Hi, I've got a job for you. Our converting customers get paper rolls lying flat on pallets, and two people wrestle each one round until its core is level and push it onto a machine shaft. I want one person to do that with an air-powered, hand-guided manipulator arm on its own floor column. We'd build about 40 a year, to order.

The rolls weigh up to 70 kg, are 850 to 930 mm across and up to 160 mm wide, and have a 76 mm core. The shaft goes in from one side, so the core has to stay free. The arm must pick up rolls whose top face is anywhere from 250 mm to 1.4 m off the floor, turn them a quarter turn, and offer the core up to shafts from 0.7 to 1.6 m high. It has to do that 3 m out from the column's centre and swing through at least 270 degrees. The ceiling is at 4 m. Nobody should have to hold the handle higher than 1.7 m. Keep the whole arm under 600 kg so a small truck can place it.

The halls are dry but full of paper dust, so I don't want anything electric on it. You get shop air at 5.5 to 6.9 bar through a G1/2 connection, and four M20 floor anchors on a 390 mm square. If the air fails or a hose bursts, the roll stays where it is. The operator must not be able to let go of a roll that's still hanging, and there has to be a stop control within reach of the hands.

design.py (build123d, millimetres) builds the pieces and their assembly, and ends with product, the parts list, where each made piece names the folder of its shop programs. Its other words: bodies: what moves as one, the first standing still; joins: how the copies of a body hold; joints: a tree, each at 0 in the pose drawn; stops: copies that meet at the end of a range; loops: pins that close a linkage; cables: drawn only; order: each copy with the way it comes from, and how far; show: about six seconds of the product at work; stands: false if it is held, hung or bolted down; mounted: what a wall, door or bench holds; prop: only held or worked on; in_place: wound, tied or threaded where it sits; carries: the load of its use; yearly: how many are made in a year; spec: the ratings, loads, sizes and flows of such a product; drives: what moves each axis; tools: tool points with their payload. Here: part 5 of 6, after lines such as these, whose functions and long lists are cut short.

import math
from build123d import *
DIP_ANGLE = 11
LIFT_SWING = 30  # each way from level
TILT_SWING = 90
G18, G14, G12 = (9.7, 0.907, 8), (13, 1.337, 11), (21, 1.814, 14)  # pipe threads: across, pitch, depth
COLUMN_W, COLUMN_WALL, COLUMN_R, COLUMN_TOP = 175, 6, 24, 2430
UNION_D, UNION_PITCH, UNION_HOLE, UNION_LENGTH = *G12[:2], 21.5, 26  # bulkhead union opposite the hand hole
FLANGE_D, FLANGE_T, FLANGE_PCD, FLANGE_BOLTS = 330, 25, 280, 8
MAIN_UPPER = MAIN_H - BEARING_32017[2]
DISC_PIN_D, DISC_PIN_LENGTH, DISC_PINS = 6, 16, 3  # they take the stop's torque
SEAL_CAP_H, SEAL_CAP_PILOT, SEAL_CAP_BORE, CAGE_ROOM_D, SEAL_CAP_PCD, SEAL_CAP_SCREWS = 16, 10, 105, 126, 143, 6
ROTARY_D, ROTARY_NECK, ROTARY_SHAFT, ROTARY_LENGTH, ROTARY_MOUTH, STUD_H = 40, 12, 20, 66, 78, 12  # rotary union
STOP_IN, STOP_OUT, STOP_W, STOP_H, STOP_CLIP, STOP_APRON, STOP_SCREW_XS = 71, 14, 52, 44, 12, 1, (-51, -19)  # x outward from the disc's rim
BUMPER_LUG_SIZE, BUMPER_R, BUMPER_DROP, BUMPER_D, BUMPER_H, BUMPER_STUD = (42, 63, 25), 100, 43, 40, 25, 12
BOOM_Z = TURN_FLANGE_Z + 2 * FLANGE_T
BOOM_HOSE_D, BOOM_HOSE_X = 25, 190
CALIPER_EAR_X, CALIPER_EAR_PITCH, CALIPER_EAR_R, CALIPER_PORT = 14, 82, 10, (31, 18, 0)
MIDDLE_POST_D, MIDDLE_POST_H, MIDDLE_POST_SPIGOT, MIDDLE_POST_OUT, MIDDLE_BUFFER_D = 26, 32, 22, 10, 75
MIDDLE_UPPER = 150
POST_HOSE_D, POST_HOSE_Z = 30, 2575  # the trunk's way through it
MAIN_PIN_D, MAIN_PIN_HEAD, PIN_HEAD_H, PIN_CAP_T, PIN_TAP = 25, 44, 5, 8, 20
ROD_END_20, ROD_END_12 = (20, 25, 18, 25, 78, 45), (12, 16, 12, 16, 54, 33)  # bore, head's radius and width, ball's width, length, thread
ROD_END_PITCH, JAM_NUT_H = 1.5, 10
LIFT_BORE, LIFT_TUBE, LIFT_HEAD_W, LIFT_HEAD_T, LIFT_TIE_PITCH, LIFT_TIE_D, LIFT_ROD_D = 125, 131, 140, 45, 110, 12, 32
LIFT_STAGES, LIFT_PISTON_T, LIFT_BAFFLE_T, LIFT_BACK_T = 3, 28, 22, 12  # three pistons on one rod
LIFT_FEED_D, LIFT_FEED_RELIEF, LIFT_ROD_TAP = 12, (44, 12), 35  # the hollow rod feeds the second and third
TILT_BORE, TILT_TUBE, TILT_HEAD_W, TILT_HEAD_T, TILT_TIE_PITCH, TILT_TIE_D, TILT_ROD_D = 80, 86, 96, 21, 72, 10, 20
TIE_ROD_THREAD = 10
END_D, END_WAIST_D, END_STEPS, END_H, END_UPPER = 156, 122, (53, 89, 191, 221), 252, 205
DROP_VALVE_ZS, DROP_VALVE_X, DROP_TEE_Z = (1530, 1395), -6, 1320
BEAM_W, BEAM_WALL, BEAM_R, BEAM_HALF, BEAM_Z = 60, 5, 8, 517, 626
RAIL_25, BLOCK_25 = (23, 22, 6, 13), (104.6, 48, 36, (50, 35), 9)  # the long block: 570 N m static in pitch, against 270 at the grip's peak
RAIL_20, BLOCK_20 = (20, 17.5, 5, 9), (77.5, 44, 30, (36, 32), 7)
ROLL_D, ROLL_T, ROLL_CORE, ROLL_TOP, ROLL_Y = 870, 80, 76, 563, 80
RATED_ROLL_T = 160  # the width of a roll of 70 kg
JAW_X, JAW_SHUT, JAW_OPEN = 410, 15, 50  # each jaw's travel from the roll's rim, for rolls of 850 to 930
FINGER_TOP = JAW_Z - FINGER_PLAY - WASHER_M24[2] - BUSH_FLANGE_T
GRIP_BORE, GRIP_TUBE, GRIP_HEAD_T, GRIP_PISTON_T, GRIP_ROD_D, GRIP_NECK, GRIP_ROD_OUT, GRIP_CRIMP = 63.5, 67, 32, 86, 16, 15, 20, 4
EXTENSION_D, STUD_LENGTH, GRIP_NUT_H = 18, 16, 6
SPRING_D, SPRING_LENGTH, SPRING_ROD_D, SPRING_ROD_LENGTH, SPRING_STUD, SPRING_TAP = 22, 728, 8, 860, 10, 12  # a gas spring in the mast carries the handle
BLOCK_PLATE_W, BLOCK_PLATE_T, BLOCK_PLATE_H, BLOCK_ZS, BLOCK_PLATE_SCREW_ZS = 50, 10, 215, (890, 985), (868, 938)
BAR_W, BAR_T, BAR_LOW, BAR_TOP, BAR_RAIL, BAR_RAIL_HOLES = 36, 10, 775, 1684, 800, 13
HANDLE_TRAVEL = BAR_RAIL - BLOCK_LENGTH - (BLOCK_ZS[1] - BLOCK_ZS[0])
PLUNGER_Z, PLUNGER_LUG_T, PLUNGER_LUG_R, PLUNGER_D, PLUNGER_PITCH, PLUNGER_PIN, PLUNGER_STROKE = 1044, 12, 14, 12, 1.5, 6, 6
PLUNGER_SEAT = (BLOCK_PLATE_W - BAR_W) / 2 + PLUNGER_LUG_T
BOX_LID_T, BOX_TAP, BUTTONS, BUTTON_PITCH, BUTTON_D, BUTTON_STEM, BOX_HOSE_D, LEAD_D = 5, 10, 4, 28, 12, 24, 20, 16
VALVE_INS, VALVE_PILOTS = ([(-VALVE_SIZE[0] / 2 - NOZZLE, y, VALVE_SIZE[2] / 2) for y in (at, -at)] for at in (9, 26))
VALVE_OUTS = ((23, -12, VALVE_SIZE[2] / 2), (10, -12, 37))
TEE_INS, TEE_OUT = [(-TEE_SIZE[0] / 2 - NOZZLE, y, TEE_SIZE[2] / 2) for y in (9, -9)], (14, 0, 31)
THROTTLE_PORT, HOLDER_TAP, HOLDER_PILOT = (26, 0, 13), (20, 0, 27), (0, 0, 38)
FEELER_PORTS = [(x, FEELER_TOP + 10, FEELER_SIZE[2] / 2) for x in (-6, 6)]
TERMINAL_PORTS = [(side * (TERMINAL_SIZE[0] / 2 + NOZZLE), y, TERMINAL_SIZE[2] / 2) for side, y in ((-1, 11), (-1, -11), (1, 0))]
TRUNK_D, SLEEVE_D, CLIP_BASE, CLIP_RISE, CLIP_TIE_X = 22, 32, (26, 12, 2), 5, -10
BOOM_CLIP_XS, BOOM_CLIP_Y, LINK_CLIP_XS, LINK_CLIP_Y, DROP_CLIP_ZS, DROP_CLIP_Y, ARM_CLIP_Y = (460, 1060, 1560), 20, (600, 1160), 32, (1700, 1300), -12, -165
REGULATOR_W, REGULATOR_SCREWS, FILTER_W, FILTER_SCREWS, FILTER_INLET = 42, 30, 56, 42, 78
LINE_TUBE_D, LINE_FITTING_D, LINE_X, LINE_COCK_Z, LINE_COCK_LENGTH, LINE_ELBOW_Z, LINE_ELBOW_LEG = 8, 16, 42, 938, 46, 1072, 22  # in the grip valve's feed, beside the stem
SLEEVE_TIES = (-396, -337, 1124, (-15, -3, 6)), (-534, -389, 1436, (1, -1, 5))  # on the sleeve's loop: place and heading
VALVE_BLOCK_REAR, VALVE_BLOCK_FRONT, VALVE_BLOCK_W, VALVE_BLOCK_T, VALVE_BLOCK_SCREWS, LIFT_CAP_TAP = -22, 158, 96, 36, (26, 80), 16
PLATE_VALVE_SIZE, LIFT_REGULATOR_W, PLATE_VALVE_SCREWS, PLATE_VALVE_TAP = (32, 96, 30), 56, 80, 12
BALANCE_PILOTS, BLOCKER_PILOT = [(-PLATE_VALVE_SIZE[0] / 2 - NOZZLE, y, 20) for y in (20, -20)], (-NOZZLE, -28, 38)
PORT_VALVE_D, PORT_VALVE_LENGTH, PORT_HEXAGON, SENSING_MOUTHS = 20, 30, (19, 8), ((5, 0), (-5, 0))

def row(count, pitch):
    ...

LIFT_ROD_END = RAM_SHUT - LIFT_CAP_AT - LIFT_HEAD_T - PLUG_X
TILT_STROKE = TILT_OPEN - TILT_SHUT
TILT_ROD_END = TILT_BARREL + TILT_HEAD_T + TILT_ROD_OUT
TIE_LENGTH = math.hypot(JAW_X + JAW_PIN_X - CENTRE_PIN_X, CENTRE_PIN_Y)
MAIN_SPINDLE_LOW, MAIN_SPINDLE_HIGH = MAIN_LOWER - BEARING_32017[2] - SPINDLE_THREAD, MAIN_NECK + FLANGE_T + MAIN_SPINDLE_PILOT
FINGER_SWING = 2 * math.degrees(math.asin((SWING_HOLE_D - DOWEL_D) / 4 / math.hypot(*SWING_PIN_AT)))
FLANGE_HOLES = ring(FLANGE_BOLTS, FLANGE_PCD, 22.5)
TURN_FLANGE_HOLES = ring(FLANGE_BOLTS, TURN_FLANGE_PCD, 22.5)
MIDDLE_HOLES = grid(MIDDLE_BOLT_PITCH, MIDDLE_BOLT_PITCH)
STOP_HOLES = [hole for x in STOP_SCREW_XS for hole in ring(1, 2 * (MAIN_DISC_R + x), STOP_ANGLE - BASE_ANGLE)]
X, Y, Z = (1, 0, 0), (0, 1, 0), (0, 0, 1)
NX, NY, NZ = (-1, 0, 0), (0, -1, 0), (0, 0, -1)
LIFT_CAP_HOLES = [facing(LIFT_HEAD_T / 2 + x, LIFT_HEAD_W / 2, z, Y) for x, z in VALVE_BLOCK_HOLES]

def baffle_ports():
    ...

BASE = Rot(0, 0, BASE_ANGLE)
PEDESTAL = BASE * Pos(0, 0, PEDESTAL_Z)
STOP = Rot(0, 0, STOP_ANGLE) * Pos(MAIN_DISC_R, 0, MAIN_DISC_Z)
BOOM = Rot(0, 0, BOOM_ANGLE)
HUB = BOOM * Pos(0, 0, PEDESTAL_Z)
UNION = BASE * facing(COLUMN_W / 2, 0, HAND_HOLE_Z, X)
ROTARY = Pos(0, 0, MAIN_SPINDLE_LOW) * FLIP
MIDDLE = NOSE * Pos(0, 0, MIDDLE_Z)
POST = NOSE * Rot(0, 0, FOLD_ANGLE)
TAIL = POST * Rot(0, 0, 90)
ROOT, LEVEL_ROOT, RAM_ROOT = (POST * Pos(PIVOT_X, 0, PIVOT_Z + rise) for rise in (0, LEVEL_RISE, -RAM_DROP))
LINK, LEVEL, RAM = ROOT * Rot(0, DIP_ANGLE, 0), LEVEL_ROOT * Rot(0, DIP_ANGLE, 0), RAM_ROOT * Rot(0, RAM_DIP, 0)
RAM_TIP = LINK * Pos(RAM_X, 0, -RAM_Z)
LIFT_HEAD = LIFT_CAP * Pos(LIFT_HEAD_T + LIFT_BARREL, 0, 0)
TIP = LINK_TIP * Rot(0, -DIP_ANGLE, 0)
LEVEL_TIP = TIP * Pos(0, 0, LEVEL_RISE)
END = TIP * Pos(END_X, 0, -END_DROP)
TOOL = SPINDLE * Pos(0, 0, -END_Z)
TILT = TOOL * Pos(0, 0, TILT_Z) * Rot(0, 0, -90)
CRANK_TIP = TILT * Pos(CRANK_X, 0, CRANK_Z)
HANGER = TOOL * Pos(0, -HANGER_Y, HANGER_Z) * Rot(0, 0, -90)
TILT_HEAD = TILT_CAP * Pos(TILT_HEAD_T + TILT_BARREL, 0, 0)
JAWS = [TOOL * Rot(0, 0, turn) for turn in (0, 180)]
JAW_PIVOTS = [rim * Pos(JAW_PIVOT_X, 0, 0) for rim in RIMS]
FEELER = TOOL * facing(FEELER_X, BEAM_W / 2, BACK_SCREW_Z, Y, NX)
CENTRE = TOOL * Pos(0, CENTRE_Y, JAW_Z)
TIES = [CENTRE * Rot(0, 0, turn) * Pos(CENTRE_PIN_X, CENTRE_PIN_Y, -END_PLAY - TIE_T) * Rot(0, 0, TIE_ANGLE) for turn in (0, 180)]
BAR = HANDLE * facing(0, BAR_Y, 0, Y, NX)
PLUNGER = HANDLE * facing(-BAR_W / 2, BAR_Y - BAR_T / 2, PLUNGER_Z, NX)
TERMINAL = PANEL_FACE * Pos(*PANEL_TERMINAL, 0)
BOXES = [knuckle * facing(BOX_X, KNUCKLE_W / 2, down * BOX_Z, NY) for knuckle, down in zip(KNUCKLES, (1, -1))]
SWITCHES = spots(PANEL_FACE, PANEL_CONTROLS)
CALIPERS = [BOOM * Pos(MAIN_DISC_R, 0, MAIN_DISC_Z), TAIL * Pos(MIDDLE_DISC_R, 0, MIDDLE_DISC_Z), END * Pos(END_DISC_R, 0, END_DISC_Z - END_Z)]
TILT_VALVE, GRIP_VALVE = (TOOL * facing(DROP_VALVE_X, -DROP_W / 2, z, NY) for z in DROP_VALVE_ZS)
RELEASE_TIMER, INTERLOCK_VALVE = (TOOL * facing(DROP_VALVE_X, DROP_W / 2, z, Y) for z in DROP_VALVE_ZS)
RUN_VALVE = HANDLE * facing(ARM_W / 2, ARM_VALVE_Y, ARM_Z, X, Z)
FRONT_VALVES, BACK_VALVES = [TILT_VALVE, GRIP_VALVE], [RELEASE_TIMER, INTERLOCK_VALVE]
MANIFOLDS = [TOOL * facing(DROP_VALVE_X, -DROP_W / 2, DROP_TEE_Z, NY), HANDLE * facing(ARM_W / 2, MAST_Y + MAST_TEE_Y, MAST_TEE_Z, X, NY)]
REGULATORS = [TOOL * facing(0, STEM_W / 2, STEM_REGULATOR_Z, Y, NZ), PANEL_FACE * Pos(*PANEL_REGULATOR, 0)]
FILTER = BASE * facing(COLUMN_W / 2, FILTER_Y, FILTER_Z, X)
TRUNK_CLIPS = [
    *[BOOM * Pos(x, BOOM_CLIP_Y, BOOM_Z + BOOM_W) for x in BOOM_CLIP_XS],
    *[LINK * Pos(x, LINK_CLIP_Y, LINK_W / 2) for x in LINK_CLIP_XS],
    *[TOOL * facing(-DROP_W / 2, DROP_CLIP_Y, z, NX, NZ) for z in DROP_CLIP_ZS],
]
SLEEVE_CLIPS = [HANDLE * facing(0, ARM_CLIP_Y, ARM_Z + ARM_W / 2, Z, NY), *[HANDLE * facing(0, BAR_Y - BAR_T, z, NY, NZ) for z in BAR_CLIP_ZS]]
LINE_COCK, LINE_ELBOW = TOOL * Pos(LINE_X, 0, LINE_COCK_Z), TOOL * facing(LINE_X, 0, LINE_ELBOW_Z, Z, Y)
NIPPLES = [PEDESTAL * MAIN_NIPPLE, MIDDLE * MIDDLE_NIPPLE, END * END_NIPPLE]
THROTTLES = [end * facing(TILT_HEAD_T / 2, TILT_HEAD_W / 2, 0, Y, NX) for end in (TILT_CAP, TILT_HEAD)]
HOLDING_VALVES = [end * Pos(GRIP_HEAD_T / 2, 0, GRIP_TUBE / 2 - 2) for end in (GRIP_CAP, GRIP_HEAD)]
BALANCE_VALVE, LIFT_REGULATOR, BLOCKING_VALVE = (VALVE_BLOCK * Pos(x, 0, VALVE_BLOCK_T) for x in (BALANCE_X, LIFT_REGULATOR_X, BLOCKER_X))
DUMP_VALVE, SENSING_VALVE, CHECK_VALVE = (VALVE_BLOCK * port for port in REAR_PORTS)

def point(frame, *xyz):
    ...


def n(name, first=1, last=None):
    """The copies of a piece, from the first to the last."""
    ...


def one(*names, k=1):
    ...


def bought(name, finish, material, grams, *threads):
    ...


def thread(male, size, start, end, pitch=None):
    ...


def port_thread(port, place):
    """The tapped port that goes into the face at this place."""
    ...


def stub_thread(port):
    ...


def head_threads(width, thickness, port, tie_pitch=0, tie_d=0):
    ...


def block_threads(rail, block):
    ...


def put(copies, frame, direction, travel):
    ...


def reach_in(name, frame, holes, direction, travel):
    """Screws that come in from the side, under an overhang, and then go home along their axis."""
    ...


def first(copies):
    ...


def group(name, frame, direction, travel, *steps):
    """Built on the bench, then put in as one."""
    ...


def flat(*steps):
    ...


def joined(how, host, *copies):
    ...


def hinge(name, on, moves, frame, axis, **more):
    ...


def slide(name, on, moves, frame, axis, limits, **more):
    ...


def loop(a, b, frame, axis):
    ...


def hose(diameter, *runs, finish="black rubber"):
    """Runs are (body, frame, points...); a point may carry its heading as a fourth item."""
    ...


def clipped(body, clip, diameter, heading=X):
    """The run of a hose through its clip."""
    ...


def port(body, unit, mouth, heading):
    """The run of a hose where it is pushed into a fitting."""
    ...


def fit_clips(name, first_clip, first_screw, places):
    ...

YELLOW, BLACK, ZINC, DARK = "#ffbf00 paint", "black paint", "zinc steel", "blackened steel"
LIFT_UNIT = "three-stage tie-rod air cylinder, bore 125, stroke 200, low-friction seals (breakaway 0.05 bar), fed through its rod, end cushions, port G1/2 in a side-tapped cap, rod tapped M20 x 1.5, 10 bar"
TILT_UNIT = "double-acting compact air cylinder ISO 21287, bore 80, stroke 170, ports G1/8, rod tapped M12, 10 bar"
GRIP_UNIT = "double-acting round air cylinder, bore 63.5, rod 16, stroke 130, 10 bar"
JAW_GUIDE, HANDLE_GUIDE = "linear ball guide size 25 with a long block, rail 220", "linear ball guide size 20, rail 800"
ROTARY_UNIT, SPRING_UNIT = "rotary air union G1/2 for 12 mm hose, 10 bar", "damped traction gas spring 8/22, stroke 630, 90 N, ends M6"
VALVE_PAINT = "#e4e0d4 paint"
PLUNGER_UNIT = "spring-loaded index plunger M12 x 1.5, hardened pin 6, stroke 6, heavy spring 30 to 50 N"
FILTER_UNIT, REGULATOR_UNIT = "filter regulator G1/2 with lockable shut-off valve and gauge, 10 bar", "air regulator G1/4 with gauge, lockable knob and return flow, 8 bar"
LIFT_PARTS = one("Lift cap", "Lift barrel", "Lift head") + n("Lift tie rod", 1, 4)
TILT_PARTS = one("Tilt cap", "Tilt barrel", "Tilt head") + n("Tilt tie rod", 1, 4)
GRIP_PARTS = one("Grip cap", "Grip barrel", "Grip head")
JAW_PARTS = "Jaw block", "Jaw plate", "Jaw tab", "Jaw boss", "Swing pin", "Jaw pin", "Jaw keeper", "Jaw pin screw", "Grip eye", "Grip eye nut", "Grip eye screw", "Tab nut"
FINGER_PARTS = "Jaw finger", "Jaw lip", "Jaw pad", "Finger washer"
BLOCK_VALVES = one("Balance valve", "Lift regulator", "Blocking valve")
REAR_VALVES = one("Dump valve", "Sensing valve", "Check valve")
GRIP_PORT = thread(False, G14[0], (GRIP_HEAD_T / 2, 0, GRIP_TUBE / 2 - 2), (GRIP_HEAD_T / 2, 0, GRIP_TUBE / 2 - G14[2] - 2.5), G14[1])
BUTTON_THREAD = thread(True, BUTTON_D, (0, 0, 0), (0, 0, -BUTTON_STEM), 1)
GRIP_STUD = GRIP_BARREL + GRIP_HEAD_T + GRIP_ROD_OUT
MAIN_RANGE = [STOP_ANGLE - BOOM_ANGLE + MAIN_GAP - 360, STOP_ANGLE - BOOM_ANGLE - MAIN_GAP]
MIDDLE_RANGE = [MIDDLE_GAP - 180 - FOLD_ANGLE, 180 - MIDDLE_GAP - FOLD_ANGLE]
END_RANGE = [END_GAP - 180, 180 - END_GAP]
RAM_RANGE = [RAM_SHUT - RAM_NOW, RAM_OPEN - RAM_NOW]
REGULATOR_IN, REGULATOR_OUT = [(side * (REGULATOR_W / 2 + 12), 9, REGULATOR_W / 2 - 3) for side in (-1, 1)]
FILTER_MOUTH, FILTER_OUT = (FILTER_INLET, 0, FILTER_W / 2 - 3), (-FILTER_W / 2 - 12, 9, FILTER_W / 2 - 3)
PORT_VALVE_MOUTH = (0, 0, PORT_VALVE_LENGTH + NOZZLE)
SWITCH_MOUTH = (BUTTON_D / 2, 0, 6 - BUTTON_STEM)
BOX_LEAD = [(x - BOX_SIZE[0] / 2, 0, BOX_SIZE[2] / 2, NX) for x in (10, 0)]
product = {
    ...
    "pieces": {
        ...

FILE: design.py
        "Handle rail": bought(HANDLE_GUIDE, DARK, "steel", 1770),
        "Handle block": bought(HANDLE_GUIDE, "steel", "steel", 300, *block_threads(RAIL_20, BLOCK_20)),
        "Spring barrel": bought(SPRING_UNIT, BLACK, "steel", 620, thread(True, 6, (0, 0, 0), (0, 0, SPRING_STUD))),
        "Spring rod": bought(SPRING_UNIT, "chrome", "steel", 340, thread(True, 6, (0, 0, 0), (0, 0, -SPRING_STUD))),
        "Lift cap": bought(LIFT_UNIT, BLACK, "aluminium", 2200, *head_threads(LIFT_HEAD_W, LIFT_HEAD_T, G12, LIFT_TIE_PITCH, LIFT_TIE_D),
                           *[thread(False, 6, point(hole), point(hole, 0, 0, -LIFT_CAP_TAP)) for hole in LIFT_CAP_HOLES]),
        "Lift barrel": bought(LIFT_UNIT, "aluminium", "aluminium", 4600, *[port_thread(G14, port) for port in baffle_ports()]),
        "Lift head": bought(LIFT_UNIT, BLACK, "aluminium", 2100, *head_threads(LIFT_HEAD_W, LIFT_HEAD_T, G14)),
        "Lift tie rod": bought(LIFT_UNIT, "steel", "steel", 730, thread(True, LIFT_TIE_D, (0, 0, 0), (-TIE_ROD_THREAD, 0, 0))),
        "Lift rod": bought(LIFT_UNIT, "chrome", "steel", 7300, thread(False, ROD_END_20[0], (LIFT_ROD_END, 0, 0), (LIFT_ROD_END - LIFT_ROD_TAP, 0, 0), ROD_END_PITCH)),
        "Tilt cap": bought(TILT_UNIT, BLACK, "aluminium", 500, *head_threads(TILT_HEAD_W, TILT_HEAD_T, G18, TILT_TIE_PITCH, TILT_TIE_D)),
        "Tilt barrel": bought(TILT_UNIT, "aluminium", "aluminium", 400),
        "Tilt head": bought(TILT_UNIT, BLACK, "aluminium", 480, *head_threads(TILT_HEAD_W, TILT_HEAD_T, G18)),
        "Tilt tie rod": bought(TILT_UNIT, DARK, "steel", 150, thread(True, TILT_TIE_D, (0, 0, 0), (-TIE_ROD_THREAD, 0, 0))),
        "Tilt rod": bought(TILT_UNIT, "chrome", "steel", 660, thread(False, 12, (TILT_ROD_END, 0, 0), (TILT_ROD_END - PIN_TAP, 0, 0))),
        "Grip cap": bought(GRIP_UNIT, BLACK, "aluminium", 330, GRIP_PORT, thread(False, 12, (-GRIP_NECK, 0, 0), (PIN_TAP - GRIP_NECK, 0, 0))),
        "Grip barrel": bought(GRIP_UNIT, "aluminium", "aluminium", 240),
        "Grip head": bought(GRIP_UNIT, BLACK, "aluminium", 290, GRIP_PORT),
        "Grip rod": bought(GRIP_UNIT, "chrome", "steel", 800, thread(True, 12, (GRIP_STUD, 0, 0), (GRIP_STUD + STUD_LENGTH, 0, 0))),
        "Caliper": bought("spring-applied, air-released caliper brake for a 6 mm disc, 7 bar", BLACK, "aluminium", 450),
        "Buffer": bought("urethane buffer sleeve 44 x 29 x 30, 90 Shore A", "black rubber", "rubber", 32),
        "Middle buffer": bought("urethane buffer sleeve 75 x 25 x 30, 90 Shore A", "black rubber", "rubber", 140),
        "Bumper": bought("urethane buffer 40 x 25, 90 Shore A, with a stud M10", "black rubber", "rubber", 60, thread(True, 10, (0, 0, 0), (0, 0, -BUMPER_STUD))),
        "Bulkhead union": bought("bulkhead union G1/2 for 12 mm hose", "brass", "brass", 90, thread(True, UNION_D, (0, 0, 0), (0, 0, -UNION_LENGTH), UNION_PITCH)),
        "Union nut": bought("back nut G1/2", "brass", "brass", 15, thread(False, UNION_D, (0, 0, 0), (0, 0, 6), UNION_PITCH)),
        "Union rotor": bought(ROTARY_UNIT, "steel", "steel", 110, stub_thread(G12)),
        "Union housing": bought(ROTARY_UNIT, "aluminium", "aluminium", 160),
        "Spindle fitting": bought("push-in stud G1/2 for 12 mm hose", "nickel", "brass", 45, stub_thread(G12)),
        "Breather": bought("sintered breather G1/4", "brass", "brass", 15, stub_thread(G14)),
        "Trunk clip": bought("screw-on hose saddle with tie, for 22", "black plastic", "PA6", 3),
        "Sleeve clip": bought("screw-on hose saddle with tie, for 32", "black plastic", "PA6", 4),
        "Cable tie": bought("cable tie 4.8 x 160, trimmed", "black plastic", "PA6", 1),
        "Line cock": bought("in-line shut-off valve for 8 mm tube, push-in, 10 bar", "nickel", "brass", 35),
        "Line elbow": bought("push-in elbow union for 8 mm tube", "nickel", "brass", 20),
        "Boom grommet": bought("grommet 25 x 17", "black rubber", "rubber", 5),
        "Boom plug": bought("blanking grommet 18", "black rubber", "rubber", 3),
        "Post grommet": bought("grommet 30 x 22", "black rubber", "rubber", 6),
        "Cover grommet": bought("grommet 46 x 39", "black rubber", "rubber NBR", 8),
        "Box grommet": bought("grommet 20 x 16", "black rubber", "rubber", 3),
        "Filter regulator": bought(FILTER_UNIT, "light grey paint", "aluminium", 620, thread(False, UNION_D, FILTER_MOUTH, (FILTER_INLET - 14, *FILTER_MOUTH[1:]), UNION_PITCH)),
        "Filter knob": bought(FILTER_UNIT, "black plastic", "ABS", 12),
        "Regulator": bought(REGULATOR_UNIT, BLACK, "aluminium", 190),
        "Regulator knob": bought(REGULATOR_UNIT, "yellow plastic", "ABS", 12),
        "Balance valve": bought("double-pilot 3/3 poppet air valve for a sub-plate, spring-centred, closed centre, with a throttle each way and exhaust G1/4, 10 bar", BLACK, "aluminium", 260,
                                port_thread(G14, Pos(0, 0, PLATE_VALVE_SIZE[2]))),
        "Lift regulator": bought("air-piloted relieving precision regulator 1:1 for a sub-plate, 3000 litres a minute, 10 bar", BLACK, "aluminium", 520),
        "Blocking valve": bought("single-pilot 3/2 poppet air valve for a sub-plate, spring return, for two pressures, 3000 litres a minute, 10 bar", BLACK, "aluminium", 240),
        "Relief valve": bought("silenced air relief valve G1/4, set to 2.4 bar", "brass", "brass", 55, stub_thread(G14)),
        "Dump valve": bought("pilot-opened air relief valve G1/4, shut without its pilot, set to 3.0 bar", "nickel", "brass", 60, stub_thread(G14)),
        "Sensing valve": bought("screw-in pressure-sensing 3/2 air valve G1/4 with push-in fittings, passing below 2.95 bar, 10 bar", "nickel", "brass", 60, stub_thread(G14)),
        "Check valve": bought("screw-in check valve G1/4 with a push-in fitting for 12 mm hose, 10 bar", "nickel", "brass", 60, stub_thread(G14)),
        "Reservoir": bought("screw-in pilot air reservoir G1/4, 0.1 litre, 10 bar", "aluminium", "aluminium", 110, stub_thread(G14)),
        "Bleed valve": bought("screw-in push-button bleed valve G1/4, spring return, orifice 2, 10 bar", "nickel", "brass", 25, stub_thread(G14)),
        "Gallery plug": bought("screw plug DIN 908 G1/4 with a captive seal", ZINC, "steel", 14, stub_thread(G14)),
        "Tilt valve": bought("double-pilot 5/3 air valve G1/8, spring-centred, exhaust centre, with manual overrides and push-in fittings, 10 bar", VALVE_PAINT, "aluminium", 160),
        "Grip valve": bought("double-pilot 5/2 air valve G1/8 with detent, exhaust throttles and push-in fittings, 10 bar", VALVE_PAINT, "aluminium", 160),
        "Run valve": bought("single-pilot 3/2 air valve G1/8, normally shut, with a spring set to drop out at 4.8 bar and push-in fittings, 10 bar", VALVE_PAINT, "aluminium", 160),
        "Interlock valve": bought("3/2 air valve G1/8, normally open, piloted through a two-pressure valve, with push-in fittings, 10 bar", VALVE_PAINT, "aluminium", 160),
        "Release timer": bought("3/2 air time-delay valve G1/8, normally shut, set to 1 s, with push-in fittings, 10 bar", VALVE_PAINT, "aluminium", 160),
        "Feeler valve": bought("stem-operated 3/2 air valve, passing only with its stem right out, stroke 50, with a plastic foot and push-in fittings, 10 bar", BLACK, "aluminium", 70),
        "Manifold": bought("air manifold with push-in fittings", "aluminium", "aluminium", 60),
        "Tube terminal": bought("12-way terminal block for 4 mm tubes, with three glands", "black plastic", "PA6", 60),
        "Throttle": bought("meter-out throttle G1/8 with pilot-operated check valve, manual release and push-in elbow, 10 bar", "nickel", "brass", 80, stub_thread(G18)),
        "Holding valve": bought("pilot-operated check valve G1/4 with manual release and push-in elbow, 10 bar", BLACK, "aluminium", 70, stub_thread(G14)),
        "Button": bought("3/2 paddle air valve with spring return, M12 x 1 panel mount", "white plastic", "acetal (POM)", 18, BUTTON_THREAD),
        "Brake switch": bought("3/2 paddle air valve with detent, M12 x 1 panel mount", "white plastic", "acetal (POM)", 18, BUTTON_THREAD),
        "Start button": bought("3/2 push-button air valve with spring return, for two pressures, M12 x 1 panel mount", "green plastic", "acetal (POM)", 18, BUTTON_THREAD),
        "Stop button": bought("3/2 emergency stop air valve, latching mushroom head, M12 x 1 panel mount", "red plastic", "acetal (POM)", 30, BUTTON_THREAD),
        "Plunger": bought(PLUNGER_UNIT, DARK, "steel", 20, thread(True, PLUNGER_D, (0, 0, 1), (0, 0, PLUNGER_SEAT), PLUNGER_PITCH)),
        "Plunger pin": bought(PLUNGER_UNIT, "black plastic", "steel", 15),
        "Hand grip": bought("rubber hand grip 26 x 172", "dark grey rubber", "rubber", 75),
        "Paper roll": {**bought("paper roll 870 x 80, core 76", "#c9a184 paint", "card", 35000), "prop": True},
    },
    "bodies": {
        "column": one("Base plate"),
        "boom": one("Main spindle", "Main lock nut", "Spindle flange", "Bumper lug", "Spindle fitting", "Union rotor", "Boom flange", "Boom", "Root cap", "Root cover", "Nose cap", "Nose plate",
                    "Boom grommet", "Caliper", "Middle housing", "Middle flange", "Middle disc", "Stop finger", "Swivel seal") + n("Root screw", 1, 4) + n("Boom plug", 1, FLANGE_BOLTS)
        + n("Spindle screw", 1, FLANGE_BOLTS) + n("Bumper", 1, 2) + n("Main cone", 1, 2) + n("Boom bolt", 1, 8) + n("Trunk clip", 1, 3) + n("Clip screw", 1, 3)
        + n("Long spacer", 1, 2) + n("Long caliper screw", 1, 2) + n("Middle screw", 1, 4) + n("Plumb screw", 1, 4) + n("Plumb shim", 1, 4) + n("Swivel cup", 1, 2) + n("Grease nipple", 2),
        "post": one("Middle spindle", "Swivel lock nut", "Tail plate", "Middle stop post", "Middle buffer", "Post", "Post cap", "Cylinder eye", "Eye bush", "Clevis pin", "Keeper", "Keeper screw")
        + n("Caliper", 2) + n("Post grommet", 1, 2) + n("Clevis shim", 1, 2)
        + n("Swivel cone", 1, 2) + n("Root lug", 1, 2) + n("Clevis lug", 1, 2) + n("Pivot bush", 1, 2) + n("Short spacer", 1, 2) + n("Caliper screw", 1, 2),
        "main link": one("Main link", "Link pad") + one("Clevis pin", "Keeper", "Keeper screw", k=4) + n("Link cap", 1, 2) + n("Link cheek", 1, 4) + n("Ram lug", 1, 2)
        + n("Main pin", 1, 2) + n("Pin key", 1, 2) + n("Shim", 1, 4) + n("Pin cap", 1, 2) + n("Pin cap screw", 1, 2) + n("Trunk clip", 4, 5) + n("Clip screw", 4, 5) + n("Clevis shim", 7, 8),
        "levelling link": one("Levelling tube") + n("Tube plug", 1, 2) + n("Rod end", 1, 2) + n("Jam nut", 1, 2),
        "lift cylinder": LIFT_PARTS + one("Lift back plate") + n("Breather", 1, LIFT_STAGES) + one("Clevis pin", "Keeper", "Keeper screw", k=3)
        + n("Clevis lug", 5, 6) + n("Clevis shim", 5, 6) + n("Lift cylinder screw", 1, 4) + BLOCK_VALVES + REAR_VALVES + one("Valve block", "Port seal", "Relief valve", "Reservoir")
        + n("Valve block screw", 1, 4) + n("Lift valve screw", 1, 6) + one("Bleed valve", "Gallery plug"),
        "lift rod": one("Lift rod") + one("Rod end", "Jam nut", k=3),
        "end housing": one("End plate", "Housing plate", "End housing", "Lid", "Caliper bracket", "Short stop post", "Post screw", "Buffer") + one("Clevis pin", "Keeper", "Keeper screw", "Swivel seal", k=2)
        + one("Caliper", "Grease nipple", k=3) + n("Tip lug", 1, 2) + n("Clevis lug", 3, 4) + n("Pivot bush", 3, 4) + n("End screw", 1, 4) + n("Dowel", 1, 2) + n("Housing saddle", 1, 2) + n("Lid screw", 1, 4)
        + n("Bracket screw", 1, 2) + n("Swivel cup", 3, 4) + n("Short spacer", 3, 4) + n("End caliper screw", 1, 2) + n("Caliper nut", 1, 2) + n("Clevis shim", 3, 4),
        "drop tube": one("End spindle", "Drop tube", "Disc carrier", "End disc", "Disc ring", "Stop lug", "Tool flange", "Stem flange", "Stem", "Hanger eye", "Inner arm", "Outer arm", "Arm plate",
                         "Mast plate", "Mast", "Mast cap", "Spring barrel", "Block plate", "Plunger lug", "Plunger", "Regulator", "Regulator knob", "Sleeve clip") + one("Swivel lock nut", "Eye bush", k=2)
        + n("Swivel cone", 3, 4) + n("Disc screw", 1, 4) + n("Tool washer", 1, 4) + n("Tool screw", 1, 4) + n("Dowel", 3, 4) + n("Stem lug", 1, 2) + n("Pivot bush", 5, 6)
        + one("Tilt valve", "Grip valve", "Release timer", "Interlock valve", "Run valve") + n("Valve screw", 1, 10) + n("Regulator screw", 1, 2)
        + n("Manifold", 1, 2) + n("Manifold screw", 1, 4) + n("Trunk clip", 6, 7) + n("Clip screw", 6, 8) + n("Cable tie", 1, 2) + one("Line cock", "Line elbow")
        + n("Mast screw", 1, 4) + n("Mast cap screw", 1, 2) + n("Block plate screw", 1, 2) + n("Block screw", 1, 8) + n("Handle block", 1, 2),
        "plunger": one("Plunger pin"),
        "tilt cylinder": TILT_PARTS + one("Tilt back plate") + one("Clevis pin", "Keeper", "Keeper screw", k=5) + n("Tilt lug", 1, 2) + n("Clevis shim", 9, 10)
        + n("Tilt cylinder screw", 1, 4) + n("Throttle", 1, 2),
        "tilt rod": one("Tilt rod", "Tilt stud", "Tilt eye") + n("Eye bush", 3),
        "beam": one("Beam", "Beam seat", "Crank plate", "Hub block", "Tilt pin", "Crank pin", "Centring screw", "Centring washer", "Feeler valve") + one("Pin cap", "Pin cap screw", "Pin key", k=3)
        + one("Keeper", "Keeper screw", k=6) + n("Shim", 5, 8) + n("Crank cheek", 1, 2) + n("Crank spacer", 1, 2) + n("Seat screw", 1, 4) + n("Beam end", 1, 2)
        + n("Jaw rail", 1, 2) + n("Jaw rail screw", 1, 8) + n("Roll rest", 1, 2) + n("Rest screw", 1, 4) + n("Feeler screw", 1, 2),
        "right jaw": GRIP_PARTS + one(*JAW_PARTS) + n("Jaw screw", 1, 4) + n("Link screw", 2) + n("Holding valve", 1, 2),
        "left jaw": one("Grip rod", "Rod extension") + one(*JAW_PARTS, k=2) + n("Jaw screw", 5, 8) + n("Link screw", 4),
        "right finger": one(*FINGER_PARTS, "Paper roll") + n("Jaw rib", 1, 2) + n("Pivot bush", 7, 8),
        "left finger": one(*FINGER_PARTS, k=2) + n("Jaw rib", 3, 4) + n("Pivot bush", 9, 10),
        "centring disc": one("Centring disc", "Centring bush", "Link screw") + n("Link screw", 3),
        "right link": n("Centring link", 1),
        "left link": n("Centring link", 2),
        "handle": one("Slide bar", "Handle rail", "Spring arm", "Spring rod", "Panel", "Tube terminal", "Neck", "Neck end", "Bar clamp", "Handlebar", "Brake switch", "Start button", "Stop button")
        + one("Regulator", "Regulator knob", k=2) + n("Regulator screw", 3, 4) + n("Sleeve clip", 2, 3) + n("Clip screw", 9, 10) + n("Cross pin", 1, 3)
        + n("Rail screw", 1, BAR_RAIL_HOLES) + n("Bar stop screw", 1, 4) + n("Box screw", 1, 12) + n("Button", 1, 7) + n("Button nut", 1, 8) + n("Switch nut", 1, 2)
        + [copy for name in ("Bar stop", "Bar pad", "Spring arm screw", "Terminal screw", "Bar clamp screw", "Knuckle", "Grip core", "Grip screw", "Hand grip", "Control box", "Box lid", "Box grommet")
           for copy in n(name, 1, 2)],
    },
    # Pin bores, the flange holes that a drill still reaches, and the cup seats of the main and middle housings are finished after welding; the end housing's lie 30 or more from a weld.
    # The welds are MIG fillets with a throat of 0.7 of the thinner wall, and are left undrawn
    # The lift arm hangs on the post's upper end: that is bevelled, and welded through to the tail plate under its fillet; the bevel is undrawn too
    # Slewing reverses the jib's load on the column's head: the column's upper end is bevelled and welded through like the post's,
    #   and the main housing's fillet on its flange has a throat of 12 and a ground toe
    # Wrapped bushes, seals and spring pins are sold oversize, and are drawn as they sit in their holes
    # Every machine screw goes in with medium threadlocker, which has no join here
    "joins": [
        *joined("weld", "Column-1", "Base plate-1", "Column flange-1", n("Gusset", 1, 4)), *joined("weld", "Base plate-1", n("Gusset", 1, 4)),
        *joined("weld", "Main housing-1", "Pedestal flange-1"), *joined("weld", "Main disc-1", "Disc rib-1"), *joined("weld", "Spindle flange-1", "Bumper lug-1"),
        *joined("weld", "Boom-1", one("Boom flange", "Nose plate", "Root cap", "Nose cap")), *joined("weld", "Middle housing-1", one("Middle flange", "Middle disc", "Stop finger")),
        *joined("weld", "Tail plate-1", one("Middle spindle", "Middle stop post")), *joined("weld", "Post-1", one("Tail plate", "Post cap", "Cylinder eye"), n("Root lug", 1, 2), n("Clevis lug", 1, 2)),
        *joined("weld", "Main link-1", "Link pad-1", n("Link cap", 1, 2), n("Link cheek", 1, 4)), *joined("weld", "Link pad-1", n("Ram lug", 1, 2)),
        *joined("weld", "Levelling tube-1", n("Tube plug", 1, 2)), *joined("weld", "Lift back plate-1", n("Clevis lug", 5, 6)),
        *joined("weld", "End plate-1", n("Tip lug", 1, 2), n("Clevis lug", 3, 4)),
        *joined("weld", "Housing plate-1", n("Housing saddle", 1, 2)), *joined("weld", "End housing-1", n("Housing saddle", 1, 2)),
        *joined("weld", "Drop tube-1", one("End spindle", "Disc carrier", "Tool flange")), *joined("weld", "Stem-1", one("Stem flange", "Hanger eye", "Inner arm"), n("Stem lug", 1, 2)),
        *joined("weld", "Outer arm-1", one("Inner arm", "Arm plate")), *joined("weld", "Mast-1", "Mast plate-1"), *joined("weld", "Block plate-1", "Plunger lug-1"),
        *joined("weld", "Disc ring-1", "Stop lug-1"), *joined("weld", "Slide bar-1", one("Panel", "Neck")), *joined("weld", "Neck-1", "Neck end-1"), *joined("weld", "Tilt back plate-1", n("Tilt lug", 1, 2)),
        *joined("weld", "Crank plate-1", n("Crank cheek", 1, 2)), *joined("weld", "Beam-1", one("Beam seat", "Hub block"), n("Beam end", 1, 2)),
        *[join for k in (1, 2) for join in (
            *joined("weld", f"Jaw plate-{k}", n("Jaw tab", k), n("Jaw boss", k)), *joined("weld", f"Jaw finger-{k}", n("Jaw rib", 2 * k - 1, 2 * k), n("Jaw lip", k)), [f"Swing pin-{k}", f"Jaw plate-{k}", "press"],
            [f"Bar pad-{k}", f"Bar stop-{k}", "glue"], [f"Post grommet-{k}", "Post-1", "snap"],
            [f"Jaw pad-{k}", f"Jaw finger-{k}", "glue"], [f"Hand grip-{k}", f"Grip core-{k}", "press"], [f"Cross pin-{k}", f"Knuckle-{k}", "press"], [f"Box grommet-{k}", f"Control box-{k}", "snap"],
            [f"Pivot bush-{k}", f"Root lug-{k}", "press"], [f"Pivot bush-{k + 2}", f"Tip lug-{k}", "press"], [f"Pivot bush-{k + 4}", f"Stem lug-{k}", "press"])],
        *[[f"Pivot bush-{k + 6}", f"Jaw rib-{k}", "press"] for k in range(1, 5)],
        *joined("press", "Main housing-1", n("Main cup", 1, 2), n("Disc pin", 1, DISC_PINS)), *joined("press", "Seal cap-1", "Main seal-1"),
        ["Cover grommet-1", "Grease cover-1", "snap"], ["Cover grommet-1", "Union housing-1", "press"],
        ["Middle buffer-1", "Middle stop post-1", "press"], ["Buffer-1", "Short stop post-1", "press"], *joined("snap", "Boom-1", "Boom grommet-1", n("Boom plug", 1, FLANGE_BOLTS)),
        *joined("press", "Middle housing-1", n("Swivel cup", 1, 2), "Swivel seal-1"), *joined("press", "End housing-1", n("Swivel cup", 3, 4), "Swivel seal-2"),
        ["Pin key-1", "Link cheek-1", "press"], ["Pin key-2", "Link cheek-3", "press"], ["Pin key-3", "Crank cheek-2", "press"], ["Eye bush-3", "Tilt eye-1", "press"],
        *joined("press", "Housing plate-1", n("Dowel", 1, 2)), *joined("press", "Stem flange-1", n("Dowel", 3, 4)),
        ["Eye bush-1", "Cylinder eye-1", "press"], ["Eye bush-2", "Hanger eye-1", "press"], ["Centring bush-1", "Centring disc-1", "press"],
        ["Bar clamp-1", "Handlebar-1", "clamp"], ["Cross pin-3", "Handlebar-1", "press"], *joined("crimp", "Grip barrel-1", one("Grip cap", "Grip head")),
        ["Filter knob-1", "Filter regulator-1", "press"], *[[f"Regulator knob-{k}", f"Regulator-{k}", "press"] for k in (1, 2)],
    ],
    # The three swivels are turned by hand, and parked by the springs of their calipers.
    "joints": [
        hinge("main swivel", "column", "boom", HUB * Pos(0, 0, MAIN_UPPER), Z, range=MAIN_RANGE),
        hinge("middle swivel", "boom", "post", MIDDLE * Pos(0, 0, MIDDLE_UPPER), Z, range=MIDDLE_RANGE),
        hinge("lift", "post", "main link", ROOT, NY, range=[DIP_ANGLE - LIFT_SWING, DIP_ANGLE + LIFT_SWING]),
        hinge("levelling", "post", "levelling link", LEVEL_ROOT, NY),
        hinge("tip", "main link", "end housing", TIP, NY),
        hinge("lift cylinder pin", "post", "lift cylinder", RAM_ROOT, NY),
        slide("lift stroke", "lift cylinder", "lift rod", LIFT_HEAD, X, RAM_RANGE),
        hinge("end swivel", "end housing", "drop tube", END * Pos(0, 0, END_UPPER), Z, range=END_RANGE),
        hinge("tilt", "drop tube", "beam", TILT, Y, range=[0, TILT_SWING]),
        hinge("tilt cylinder pin", "drop tube", "tilt cylinder", HANGER, Y),
        slide("tilt stroke", "tilt cylinder", "tilt rod", TILT_HEAD, X, [0, TILT_STROKE]),
        slide("grip", "beam", "right jaw", JAWS[0] * Pos(JAW_X, 0, BEAM_Z - RAIL_25[1]), X, [-JAW_SHUT, JAW_OPEN]),
        slide("left grip", "beam", "left jaw", JAWS[1] * Pos(JAW_X, 0, BEAM_Z - RAIL_25[1]), X, [-JAW_SHUT, JAW_OPEN]),
        *[hinge(f"{side} finger", f"{side} jaw", f"{side} finger", pivot * Pos(0, 0, FINGER_TOP), Z, range=[-FINGER_SWING, FINGER_SWING], holds_by="load", after={"grip": JAW_OPEN})
          for side, pivot in zip(("right", "left"), JAW_PIVOTS)],
        hinge("centring", "beam", "centring disc", CENTRE, Z),
        hinge("right link pin", "centring disc", "right link", TIES[0], Z),
        hinge("left link pin", "centring disc", "left link", TIES[1], Z),
        slide("index pin", "drop tube", "plunger", PLUNGER, Z, [0, PLUNGER_STROKE], holds_by="hand"),  # its own spring sends it back
        # The gas spring bears the handle's 9 kg, so that it floats while the pin is out. The pin holds it down only by its ramp:
        slide("handle height", "drop tube", "handle", BAR * Pos(0, BLOCK_ZS[0], RAIL_20[1]), NY, [0, HANDLE_TRAVEL], holds_by=["Plunger pin-1", "Slide bar-1"], after={"index pin": PLUNGER_STROKE}),
    ],
    "loops": [
        loop("levelling link", "end housing", LEVEL_TIP, Y), loop("lift rod", "main link", RAM_TIP, Y), loop("tilt rod", "beam", CRANK_TIP, Y),
        loop("right link", "right jaw", TIES[0] * Pos(TIE_LENGTH, 0, 0), Z), loop("left link", "left jaw", TIES[1] * Pos(TIE_LENGTH, 0, 0), Z),
    ],
    "stops": [
        # Swung in loaded at 0.5 m/s, the jib brings 27 J: a bumper takes that in 8 mm, with 7 kN.
        *[{"joint": "main swivel", "at": at, "between": [bumper, "Stop block-1"]} for at, bumper in zip(MAIN_RANGE, ("Bumper-2", "Bumper-1"))],
        # The lift arm brings 24 J: the middle buffer's wall of 25 takes that in 8 mm, with 6 kN, which bends its post with 60 MPa.
        *[{"joint": "middle swivel", "at": at, "between": ["Middle buffer-1", "Stop finger-1"]} for at in MIDDLE_RANGE],
        *[{"joint": "end swivel", "at": at, "between": ["Stop lug-1", "Buffer-1"]} for at in END_RANGE],
        *[{"joint": f"{side} finger", "at": at, "between": [f"Jaw rib-{2 * k - 1}", f"Swing pin-{k}"]} for k, side in ((1, "right"), (2, "left")) for at in (-FINGER_SWING, FINGER_SWING)],
        {"joint": "lift", "at": DIP_ANGLE - LIFT_SWING, "between": ["Lift rod-1", "Lift cap-1"]}, {"joint": "lift", "at": DIP_ANGLE + LIFT_SWING, "between": ["Lift rod-1", "Lift head-1"]},
        {"joint": "tilt", "at": 0, "between": ["Tilt rod-1", "Tilt cap-1"]}, {"joint": "tilt", "at": TILT_SWING, "between": ["Tilt rod-1", "Tilt head-1"]},
        # With a roll between them the jaws stop on it, short of the cylinder's cap.
        {"joint": "grip", "at": -JAW_SHUT, "between": ["Grip rod-1", "Grip cap-1"]}, {"joint": "grip", "at": JAW_OPEN, "between": ["Grip rod-1", "Grip head-1"]},
        {"joint": "handle height", "at": 0, "between": ["Bar pad-1", "Handle block-1"]}, {"joint": "handle height", "at": HANDLE_TRAVEL, "between": ["Bar pad-2", "Handle block-2"]},
    ],
    # Rated at 5.5 bar, peak at 6.9 bar. Lift: 19.4 kN on a lever of 200.
    # Tilt: 2.55 kN, after friction, on a lever of 101 with the roll upright, where it asks 205 N m; flat, the lever is 59 and it asks 65 N m.
    # Grip: the rod side presses each pad with 1.63 kN; that holds 3.3 times the payload on clean paper (friction 0.7), and twice on dusty (0.42).
    "drives": [
        {"joint": "lift", "by": ["Lift barrel-1", "Lift rod-1"], "rated": 3870, "peak": 4850, "speed": 15, "brake": True},
        {"joint": "tilt", "by": ["Tilt barrel-1", "Tilt rod-1"], "rated": 258, "peak": 324, "speed": 23, "brake": True},
        {"joint": "grip", "by": ["Grip barrel-1", "Grip rod-1"], "rated": 1630, "peak": 2045, "speed": 35, "brake": True},
    ],
    "tools": [{"on": "Beam-1", "at": point(TOOL, 0, ROLL_Y, ROLL_TOP - RATED_ROLL_T / 2), "payload_kg": 70}],

    # The only supply is shop air, 5.5 to 6.9 bar, and 550 litres a minute while the arm rises; nothing is electric.
    # It enters at the column's shut-off valve and filter, and passes the rotary union, the hollow spindle and the boom into the trunk.
    # Right box: up, down, float and stop. Left box: grip, release, tilt, level. Panel: start and the brake switch. The seven paddles spring back.
    # Run line: the run valve on the handle arm feeds it, and it feeds every paddle, the brake switch, the tilt valve and, by the stem's regulator, the grip valve.
    #   The run valve's pilot comes through the stop button from the start button, which passes the supply while pressed and the run line at rest: so it holds itself.
    #   Stop, a lost pilot or a supply under 4.8 bar vents the run line: the lift's valves shut, the tilt valve centres, the holding valves lock the jaws, even
    #   while they open, and the springs of the three calipers close. Unlatching stop, or air that comes back, does nothing until start is pressed.
    # Lift: it balances at 2.85 bar empty and 4.3 bar with 70 kg. Its valves sit on the block on its port, behind a check valve; no hose carries its pressure.
    #   With no pilot the air is shut in, so a paddle let go, or any hose lost, leaves the arm standing on it, loaded or empty.
    #   Up and down, while held, open the balance valve: it fills the cylinder from the supply, or bleeds it by the relief valve to no less than 2.4 bar.
    #   Its throttles allow 0.4 m/s up empty and down loaded, and 0.2 m/s the other ways; let go, the arm settles within about 0.1 m. Nothing else adds pressure.
    #   At rest the blocking valve joins the cylinder to the reservoir, which so weighs what hangs there. Float, while held, shuts the reservoir in and joins
    #   the cylinder to the lift regulator, which copies it: the arm follows the hand, by no throttle, with 20 N for the air at 0.3 m/s.
    #   Up passes the interlock valve, which is shut while both grip lines carry pressure, that is until the jaws have stalled.
    #   If the roll is lost, the feeler's stem comes right out and passes the closing line to the dump valve, which lets the pressure down to 3.0 bar.
    # Release passes the sensing valve, screwed into the cylinder's gallery, and then the timer: the pressure must have stayed under 2.95 bar for a second,
    # Tilt: the drop tube's upper valve runs only while a paddle is held, and its centre vents both hoses: the check valves in the cylinder's ports then hold it anywhere.
    # Grip: the lower valve is detented. The holding valve in the rod side's port is opened only by the release line, so a burst hose drops nothing;
    #   the one in the cap's port is opened by the run line.
    # Brakes: the switch feeds the three calipers through the panel's regulator, which sets their drag.
    # Service: with the roll set down and the supply locked off, the bleed valve lowers the arm and empties the lift cylinder and the reservoir;
    #   the release screws of the throttles and the holding valves empty the other two cylinders.
    # Trunk and sleeve are bundles of a supply hose and pilot tubes, drawn as one hose each, and so are the leads at the tube terminal
    "cables": [
        # supply: up the column's far face to the rotary union, and from the spindle's top through the boom
        hose(12, port("column", FILTER, FILTER_OUT, NX), ("column", BASE, (112, -44, 1452, Z), (104, 24, 1620, Z), (104, 24, 2120, Z), (158, 10, 2290)), port("column", UNION, (0, 0, 12), NZ)),
        hose(12, port("column", UNION, (0, 0, -UNION_LENGTH), NZ), port("column", PEDESTAL * ROTARY, (0, 0, ROTARY_MOUTH), NZ)),
        hose(12, port("boom", HUB, (0, 0, MAIN_SPINDLE_HIGH + STUD_H), Z), ("boom", BOOM, (0, 0, BOOM_Z + 10, Z), (65, 0, 2933, X), (130, 0, 2933, X), (BOOM_HOSE_X, -60, 2933, NY),
             (BOOM_HOSE_X, -85, 2933, NY), (214, -132, 2985, (1, 0, 2)), (252, -84, 3030), (320, -2, 3024), (410, BOOM_CLIP_Y, 3024, X))),
        # trunk, with a loop at each swivel; the first loop turns with the post, beside the links, and pays out as the arm unfolds
        # it sags behind the main link's root, and pays that out as the arm sinks
        hose(TRUNK_D, ("boom", BOOM, (400, BOOM_CLIP_Y, 3024, X)), *[clipped("boom", clip, TRUNK_D) for clip in TRUNK_CLIPS[:3]],
             ("boom", BOOM, (1690, 10, 3026), (1762, 24, 2978), (1817, 76, 2917), (1838, 112, 2830)),
             ("post", POST, (76, -108, 2700), (90, -96, 2562), (94, -96, 2460, NZ), (48, -152, 2388, (-4, -5, 0)), (2, -208, 2460, Z), (0, -106, POST_HOSE_Z, Y)),
             ("post", POST, (0, 46, POST_HOSE_Z, Y), (68, 112, 2562, (5, 0, -1))),
             ("main link", LINK, (100, 130, 100), (210, 140, 0), (370, 110, 30), (480, 50, 76)), *[clipped("main link", clip, TRUNK_D) for clip in TRUNK_CLIPS[3:5]], ("main link", LINK, (1336, 38, 133)),
             ("end housing", TIP, (-76, 46, 232), (18, 78, 302, (3, 1, 0)), (108, 108, 218, (1, 0, -8)), (116, 106, 10), (102, 134, -100), (92, 118, -164), (98, 40, -212)),
             ("drop tube", TOOL, (-54, 0, 1825)), *[clipped("drop tube", clip, TRUNK_D) for clip in TRUNK_CLIPS[5:]], ("drop tube", TOOL, (-78, -4, 1195), (-125, 0, 1088))),
        # sleeve to the handle, with a loop for its travel
        hose(SLEEVE_D, ("drop tube", TOOL, (-60, 0, 1090, NX), (-166, -44, 1090)), clipped("drop tube", SLEEVE_CLIPS[0], SLEEVE_D),
             ("drop tube", TOOL, (-228, -226, 1085), (-268, -284, 1096), (-330, -320, 1108), SLEEVE_TIES[0], (-487, -355, 1182), (-537, -370, 1274), SLEEVE_TIES[1], (-494, -402, 1528)),
             ("handle", TOOL, (-406, -420, 1604), (-311, -440, 1631), (-232, -450, 1582)), *[clipped("handle", clip, SLEEVE_D) for clip in SLEEVE_CLIPS[1:]],
             ("handle", TOOL, (-242, -455, 1225), (-298, -460, 1142), (-338, -465, 1059), (-344, -462, 985), (-338, -456, 945))),
        # valve block, near the cylinder's pin: the supply; the sensing valve's inlet and outlet; the pilots for dump, down, up and float
        hose(12, ("post", POST, (8, 84, 2572, NZ), (-8, 86, 2400), (-20, 88, 2240, NZ)), port("lift cylinder", CHECK_VALVE, PORT_VALVE_MOUTH, NZ)),
        *[hose(4, ("post", POST, (14, 88 + x, 2570, NZ), (12, 88 + x, 2400), (8, 88 + x, 2252, NZ)), port("lift cylinder", SENSING_VALVE, (x, y, PORT_VALVE_MOUTH[2]), NZ)) for x, y in SENSING_MOUTHS],
        hose(4, ("post", POST, (22, 90, 2570, NZ), (22, 90, 2400), (26, 88, 2266, NZ)), port("lift cylinder", DUMP_VALVE, PORT_VALVE_MOUTH, NZ)),
        *[hose(4, ("post", POST, (x, 100, 2568, NZ), (x, 116, 2400), (x + 6, 126, 2270, NZ)), port("lift cylinder", BALANCE_VALVE, mouth, X)) for x, mouth in zip((28, 36), BALANCE_PILOTS)],
        hose(4, ("post", POST, (44, 106, 2566, NZ), (44, 130, 2400), (56, 144, 2280, NZ)), port("lift cylinder", BALANCE_VALVE, (-20, *BLOCKER_PILOT[1:]), X), port("lift cylinder", BLOCKING_VALVE, BLOCKER_PILOT, X)),
        # calipers
        hose(6, ("boom", BOOM, (410, 16, 3018, NX), (350, -18, 3012), (310, -64, 3013, NY), (296, -94, 2980, NZ), (274, -90, 2870), (242, -20, 2806), (220, 58, 2778)), port("boom", CALIPERS[0], CALIPER_PORT, NY)),
        hose(6, ("post", POST, (2, 72, 2578, NX), (-58, 90, 2592), (-84, 116, 2644)), port("post", CALIPERS[1], CALIPER_PORT, NY)),
        hose(6, ("end housing", TIP, (118, 106, 60), (204, 100, -5), (288, 78, -85)), port("end housing", CALIPERS[2], CALIPER_PORT, NY)),
        # from the trunk to the drop tube's front valves: the feed, and two pilots each
        *[hose(6, ("drop tube", TOOL, (-50, -14, z + 90, NZ), (-60, -38, z + 36)), port("drop tube", valve, VALVE_INS[0], X)) for z, valve in zip(DROP_VALVE_ZS, FRONT_VALVES)],
        *[hose(4, ("drop tube", TOOL, (-46, -14, z + mouth[1] + 60, NZ), (-53, -38, z + mouth[1] + 20)), port("drop tube", valve, mouth, X)) for z, valve in zip(DROP_VALVE_ZS, FRONT_VALVES) for mouth in VALVE_PILOTS],
        # from the trunk to its back valves and back: the release signal through the timer, and up through the interlock valve
        *[hose(4, ("drop tube", TOOL, (-48, -6, z - mouth[1] + 70, NZ), (-58, 30, z - mouth[1] + 24)), port("drop tube", valve, mouth, X)) for z, valve in zip(DROP_VALVE_ZS, BACK_VALVES) for mouth in VALVE_INS],
        # the interlock valve's pilots, from tees in the two grip lines
        hose(4, ("drop tube", TOOL, (-56, -85, 1256), (-92, -40, 1300), (-84, 24, 1390)), port("drop tube", INTERLOCK_VALVE, VALVE_PILOTS[1], X)),
        hose(4, ("drop tube", TOOL, (-18, -68, 1236), (-78, -46, 1256), (-80, 16, 1330)), port("drop tube", INTERLOCK_VALVE, VALVE_PILOTS[0], X)),
        # tilt cylinder
        hose(10, port("drop tube", TILT_VALVE, VALVE_OUTS[0], NY), ("drop tube", TOOL, (14, -64, 1462), (0, -84, 1390), (4, -84, 1300), (46, -88, 1196)), port("tilt cylinder", THROTTLES[0], THROTTLE_PORT, NX)),
        hose(10, port("drop tube", TILT_VALVE, VALVE_OUTS[1], NY), ("drop tube", TOOL, (-6, -78, 1462), (-17, -90, 1390), (-9, -92, 1300), (30, -74, 1196), (72, -66, 1090), (94, -72, 1000)),
             port("tilt cylinder", THROTTLES[1], THROTTLE_PORT, NX)),
        # the pilots of its two check valves, each from a tee in the other port's line
        hose(4, ("drop tube", TOOL, (30, -74, 1196), (76, -74, 1170), (118, -88, 1134)), port("tilt cylinder", THROTTLES[0], HOLDER_PILOT, NZ)),
        hose(4, ("drop tube", TOOL, (46, -88, 1196), (78, -122, 1150), (102, -134, 1085), (118, -104, 980)), port("tilt cylinder", THROTTLES[1], HOLDER_PILOT, NZ)),
        # grip cylinder: the release line and the closing line; the holding valves' pilots; the feeler valve's inlet, with a loop for the jaw's travel, and its outlet
        hose(8, port("drop tube", GRIP_VALVE, VALVE_OUTS[1], NY), ("drop tube", TOOL, (-20, -76, 1330), (-56, -85, 1256), (-82, -85, 1166), (-80, -62, 1085), (-62, -36, 1000), (-70, 14, 930)),
             ("beam", TOOL, (-16, 96, 696, X)), ("right jaw", TOOL, (60, 100, 706), (140, 98, 726), (240, 84, 712)), port("right jaw", HOLDING_VALVES[0], THROTTLE_PORT, NX)),
        hose(8, port("drop tube", GRIP_VALVE, VALVE_OUTS[0], NY), ("drop tube", TOOL, (22, -46, 1336), (10, -56, 1284), (-18, -68, 1236), (-68, -78, 1166), (-70, -54, 1085), (-54, -34, 1000), (-60, 10, 930)),
             ("beam", TOOL, (-8, 82, 696, X)), port("right jaw", HOLDING_VALVES[1], THROTTLE_PORT, NX)),
        hose(4, ("drop tube", TOOL, (-84, 10, 1092, Y), (-80, 32, 1066, NZ), (-72, 30, 940)), ("beam", TOOL, (-16, 104, 698, X)),
             ("right jaw", TOOL, (60, 108, 710), (140, 104, 736), (250, 90, 734), (330, 80, 750, X)), port("right jaw", HOLDING_VALVES[0], HOLDER_PILOT, NZ)),
        hose(4, port("right jaw", HOLDING_VALVES[0], HOLDER_TAP, X), ("right jaw", TOOL, (240, 78, 730), (132, 80, 750, NX)), port("right jaw", HOLDING_VALVES[1], HOLDER_PILOT, NZ)),
        hose(4, port("right jaw", HOLDING_VALVES[1], HOLDER_TAP, X), ("beam", TOOL, (24, 68, 700), (-44, 60, 698), (-76, 44, 730, Z), (-94, 38, 764, NX), (-114, 38, 734, NZ)),
             port("beam", FEELER, FEELER_PORTS[0], NY)),
        hose(4, port("beam", FEELER, FEELER_PORTS[1], Y), ("drop tube", TOOL, (-104, 50, 850), (-84, 36, 940), (-90, 32, 1066, Z), (-94, 10, 1092, NY))),
        # the run line comes from the sleeve to the drop tube's manifold, which divides it between the tilt valve and the stem's regulator
        hose(8, ("drop tube", TOOL, (-50, -12, 1440, NZ), (-70, -30, 1368)), port("drop tube", MANIFOLDS[0], TEE_INS[0], X)),
        hose(8, port("drop tube", MANIFOLDS[0], TEE_INS[1], NX), ("drop tube", TOOL, (-70, -38, 1278), (-92, -22, 1180), (-104, -4, 1092))),
        hose(6, port("drop tube", MANIFOLDS[0], TEE_OUT, X), ("drop tube", TOOL, (34, -61, 1294, NZ), (18, -65, 1190), (26, -46, 1146), (32, 14, 1120), (4, 43, 1088)), port("drop tube", REGULATORS[0], REGULATOR_IN, X)),
        # the regulator feeds the grip valve through a cock, which takes the jaws off the air for a change of pads
        hose(LINE_TUBE_D, port("drop tube", REGULATORS[0], REGULATOR_OUT, X), ("drop tube", TOOL, (-22, 58, 916, NZ), (28, 38, 870, (3, -4, 0))),
             ("drop tube", LINE_COCK, *[(0, 0, z, Z) for z in row(2, LINE_COCK_LENGTH)]), port("drop tube", LINE_ELBOW, (0, 0, -LINE_ELBOW_LEG), Z)),
        hose(LINE_TUBE_D, port("drop tube", LINE_ELBOW, (LINE_ELBOW_LEG, 0, 0), X), ("drop tube", TOOL, (0, 62, 1072, NX), (-56, 44, 1080), (-72, 6, 1090))),
        # run valve: the supply and its pilot come from the sleeve; the run line goes back by the mast's manifold, whose elbow is a test port
        hose(8, ("drop tube", TOOL, (-224, -226, 1084), (-256, -250, 1034, NZ), (-214, -268, 979, X)), port("drop tube", RUN_VALVE, VALVE_INS[0], X)),
        hose(4, ("drop tube", TOOL, (-244, -262, 1090, X), (-186, -296, 1080), (-145, -300, 1016, NZ), (-163, -291, 998, NX)), port("drop tube", RUN_VALVE, VALVE_PILOTS[0], X), finish="red plastic"),
        hose(8, port("drop tube", RUN_VALVE, VALVE_OUTS[1], NY), ("drop tube", TOOL, (-164, -190, 990, NZ), (-174, -240, 946)), port("drop tube", MANIFOLDS[1], TEE_INS[0], X)),
        hose(8, port("drop tube", MANIFOLDS[1], TEE_INS[1], NX), ("drop tube", TOOL, (-218, -291, 964, NX), (-266, -298, 1020, Z), (-282, -296, 1098))),
        # the panel's regulator; eleven tubes from the sleeve to the terminal, and from there a lead to each control box; the right lead serves the panel's switches too
        hose(6, ("handle", TOOL, (-332, -452, 950, NZ)), port("handle", REGULATORS[1], REGULATOR_IN, X)),
        hose(6, port("handle", REGULATORS[1], REGULATOR_OUT, X), ("handle", TOOL, (-206, -456, 948, Z), (-250, -458, 992, NX), (-340, -462, 1010))),
        hose(LEAD_D, ("handle", TOOL, (-340, -457, 950, NZ), (-265, -450, 875, X)), port("handle", TERMINAL, TERMINAL_PORTS[0], X)),
        hose(LEAD_D, ("handle", BOXES[1], *BOX_LEAD), ("handle", TOOL, (-313, -476, 985, (0, 1, -2)), (-323, -466, 905, (1, 1, -6)), (-262, -449, 854, X)), port("handle", TERMINAL, TERMINAL_PORTS[1], X)),
        hose(LEAD_D, ("handle", BOXES[0], *BOX_LEAD), ("handle", TOOL, (-111, -476, 985, (0, 1, -2)), (-107, -462, 916, (-1, 1, -6)), (-166, -449, 865, NX)), port("handle", TERMINAL, TERMINAL_PORTS[2], NX)),
        *[hose(8, port("handle", switch, SWITCH_MOUTH, X), ("handle", switch, (66, 2, 36, Z))) for switch in SWITCHES],
    ],
    # Each weldment is machined and coated before anything is pressed or screwed to it.
    "order": flat(
        first("Base plate-1"), put("Column-1", BASE, Z, 50), *[put(n("Gusset", k + 1), BASE * Rot(0, 0, 45 + 90 * k), (1, 0, 1), 60) for k in range(4)], put("Column flange-1", BASE, Z, 50),
        put(n("Levelling screw", 1, 4), BASE, Z, 40), put(n("Anchor washer", 1, 4), BASE, Z, 20), put(n("Anchor bolt", 1, 4), BASE, Z, 170),
        put("Bulkhead union-1", BASE, X, 40), put("Union nut-1", BASE, NX, COLUMN_W + 20), put(one("Filter regulator", "Filter knob"), FILTER, Z, 30), put(n("Filter screw", 1, 2), FILTER, Z, 65),
        group("main swivel", BASE, Z, 80,
              first("Main housing-1"), put("Pedestal flange-1", BASE, NZ, 50), put("Grease nipple-1", NIPPLES[0], Z, 15),
              put(one("Main cup", "Main cone"), BASE, Z, 50), put(one("Main cup", "Main cone", k=2), BASE, NZ, 110),
              group("main disc", BASE, Z, 60, first("Main disc-1"), put("Disc rib-1", BASE, NZ, 20)), put(n("Disc pin", 1, DISC_PINS), BASE, Z, 25),
              group("seal cap", BASE, Z, 30, first("Seal cap-1"), put("Main seal-1", BASE, NZ, 40)), put(n("Seal cap screw", 1, SEAL_CAP_SCREWS), BASE, Z, 45),
              put("Main spindle-1", BASE, Z, 300), put("Main lock nut-1", BASE, NZ, 80), put(one("Union rotor", "Union housing"), BASE, NZ, 70),
              group("grease cover", BASE, NZ, 60, first("Grease cover-1"), put("Cover grommet-1", BASE, NZ, 15)), put(n("Cover screw", 1, 4), BASE, NZ, 15),
              group("spindle flange", BASE, Z, 110, first("Spindle flange-1"), put("Bumper lug-1", BASE, NZ, 20)),
              put(n("Spindle screw", 1, FLANGE_BOLTS), BASE, Z, 55), put("Spindle fitting-1", BASE, Z, 20)),
        reach_in("Pedestal screw", BASE, FLANGE_HOLES, Z, 65),
        group("boom", BOOM, Z, 40,
              first("Boom-1"), put("Boom flange-1", BOOM, NZ, 30), put("Nose plate-1", BOOM, NZ, 30), put("Root cap-1", BOOM, NX, 30), put("Nose cap-1", BOOM, (1, 0, 1), 30),
              put("Boom grommet-1", BOOM, NY, 20), fit_clips("Trunk clip", 1, 1, TRUNK_CLIPS[:3])),
        reach_in("Boom bolt", BOOM, TURN_FLANGE_HOLES, NZ, 48), put("Bumper-1", BOOM, Y, 20), put("Bumper-2", BOOM, NY, 20),
        put(n("Boom plug", 1, FLANGE_BOLTS), BOOM, Z, 15), put("Root cover-1", BOOM, NX, 15), put(n("Root screw", 1, 4), BOOM, NX, 20),
        put("Stop block-1", STOP, X, STOP_IN + 20), reach_in("Stop screw", PEDESTAL, STOP_HOLES, NZ, 45),
        put("Caliper-1", BOOM, X, 50), put(n("Long spacer", 1, 2), BOOM, X, 50), put(n("Long caliper screw", 1, 2), BOOM, NZ, 140),
        group("middle swivel", BOOM, NZ, 40,
              first("Middle housing-1"), put("Middle flange-1", BOOM, Z, 30), put("Middle disc-1", BOOM, NZ, 50), put("Stop finger-1", BOOM, X, 40), put(n("Plumb screw", 1, 4), BOOM, Z, 25),
              put(n("Plumb shim", 1, 4), BOOM, Z, 10), put("Grease nipple-2", NIPPLES[1], Z, 15),
              put(one("Swivel cup", "Swivel cone"), BOOM, Z, 60), put(one("Swivel cup", "Swivel cone", k=2), BOOM, NZ, 50), put("Swivel seal-1", BOOM, NZ, 20),
              group("post", POST, NZ, 210,
                    first("Post-1"), put("Tail plate-1", POST, Z, 30), put(one("Middle spindle", "Middle stop post"), POST, Z, 30), put("Post cap-1", POST, NZ, 20),
                    put(n("Clevis lug", 1, 2) + n("Root lug", 1, 2) + n("Cylinder eye"), POST, X, 100),
                    put("Pivot bush-1", POST, Y, 25), put("Pivot bush-2", POST, NY, 25), put("Eye bush-1", POST, Y, 35),
                    put("Post grommet-1", POST, Y, 15), put("Post grommet-2", POST, NY, 15), put("Middle buffer-1", POST, Z, MIDDLE_POST_H + 5)),
              put("Swivel lock nut-1", BOOM, Z, 40),
              put("Caliper-2", TAIL, X, 50), put(n("Short spacer", 1, 2), TAIL, X, 50), put(n("Caliper screw", 1, 2), TAIL, Z, 90)),
        reach_in("Middle screw", BOOM, MIDDLE_HOLES, NZ, 40),
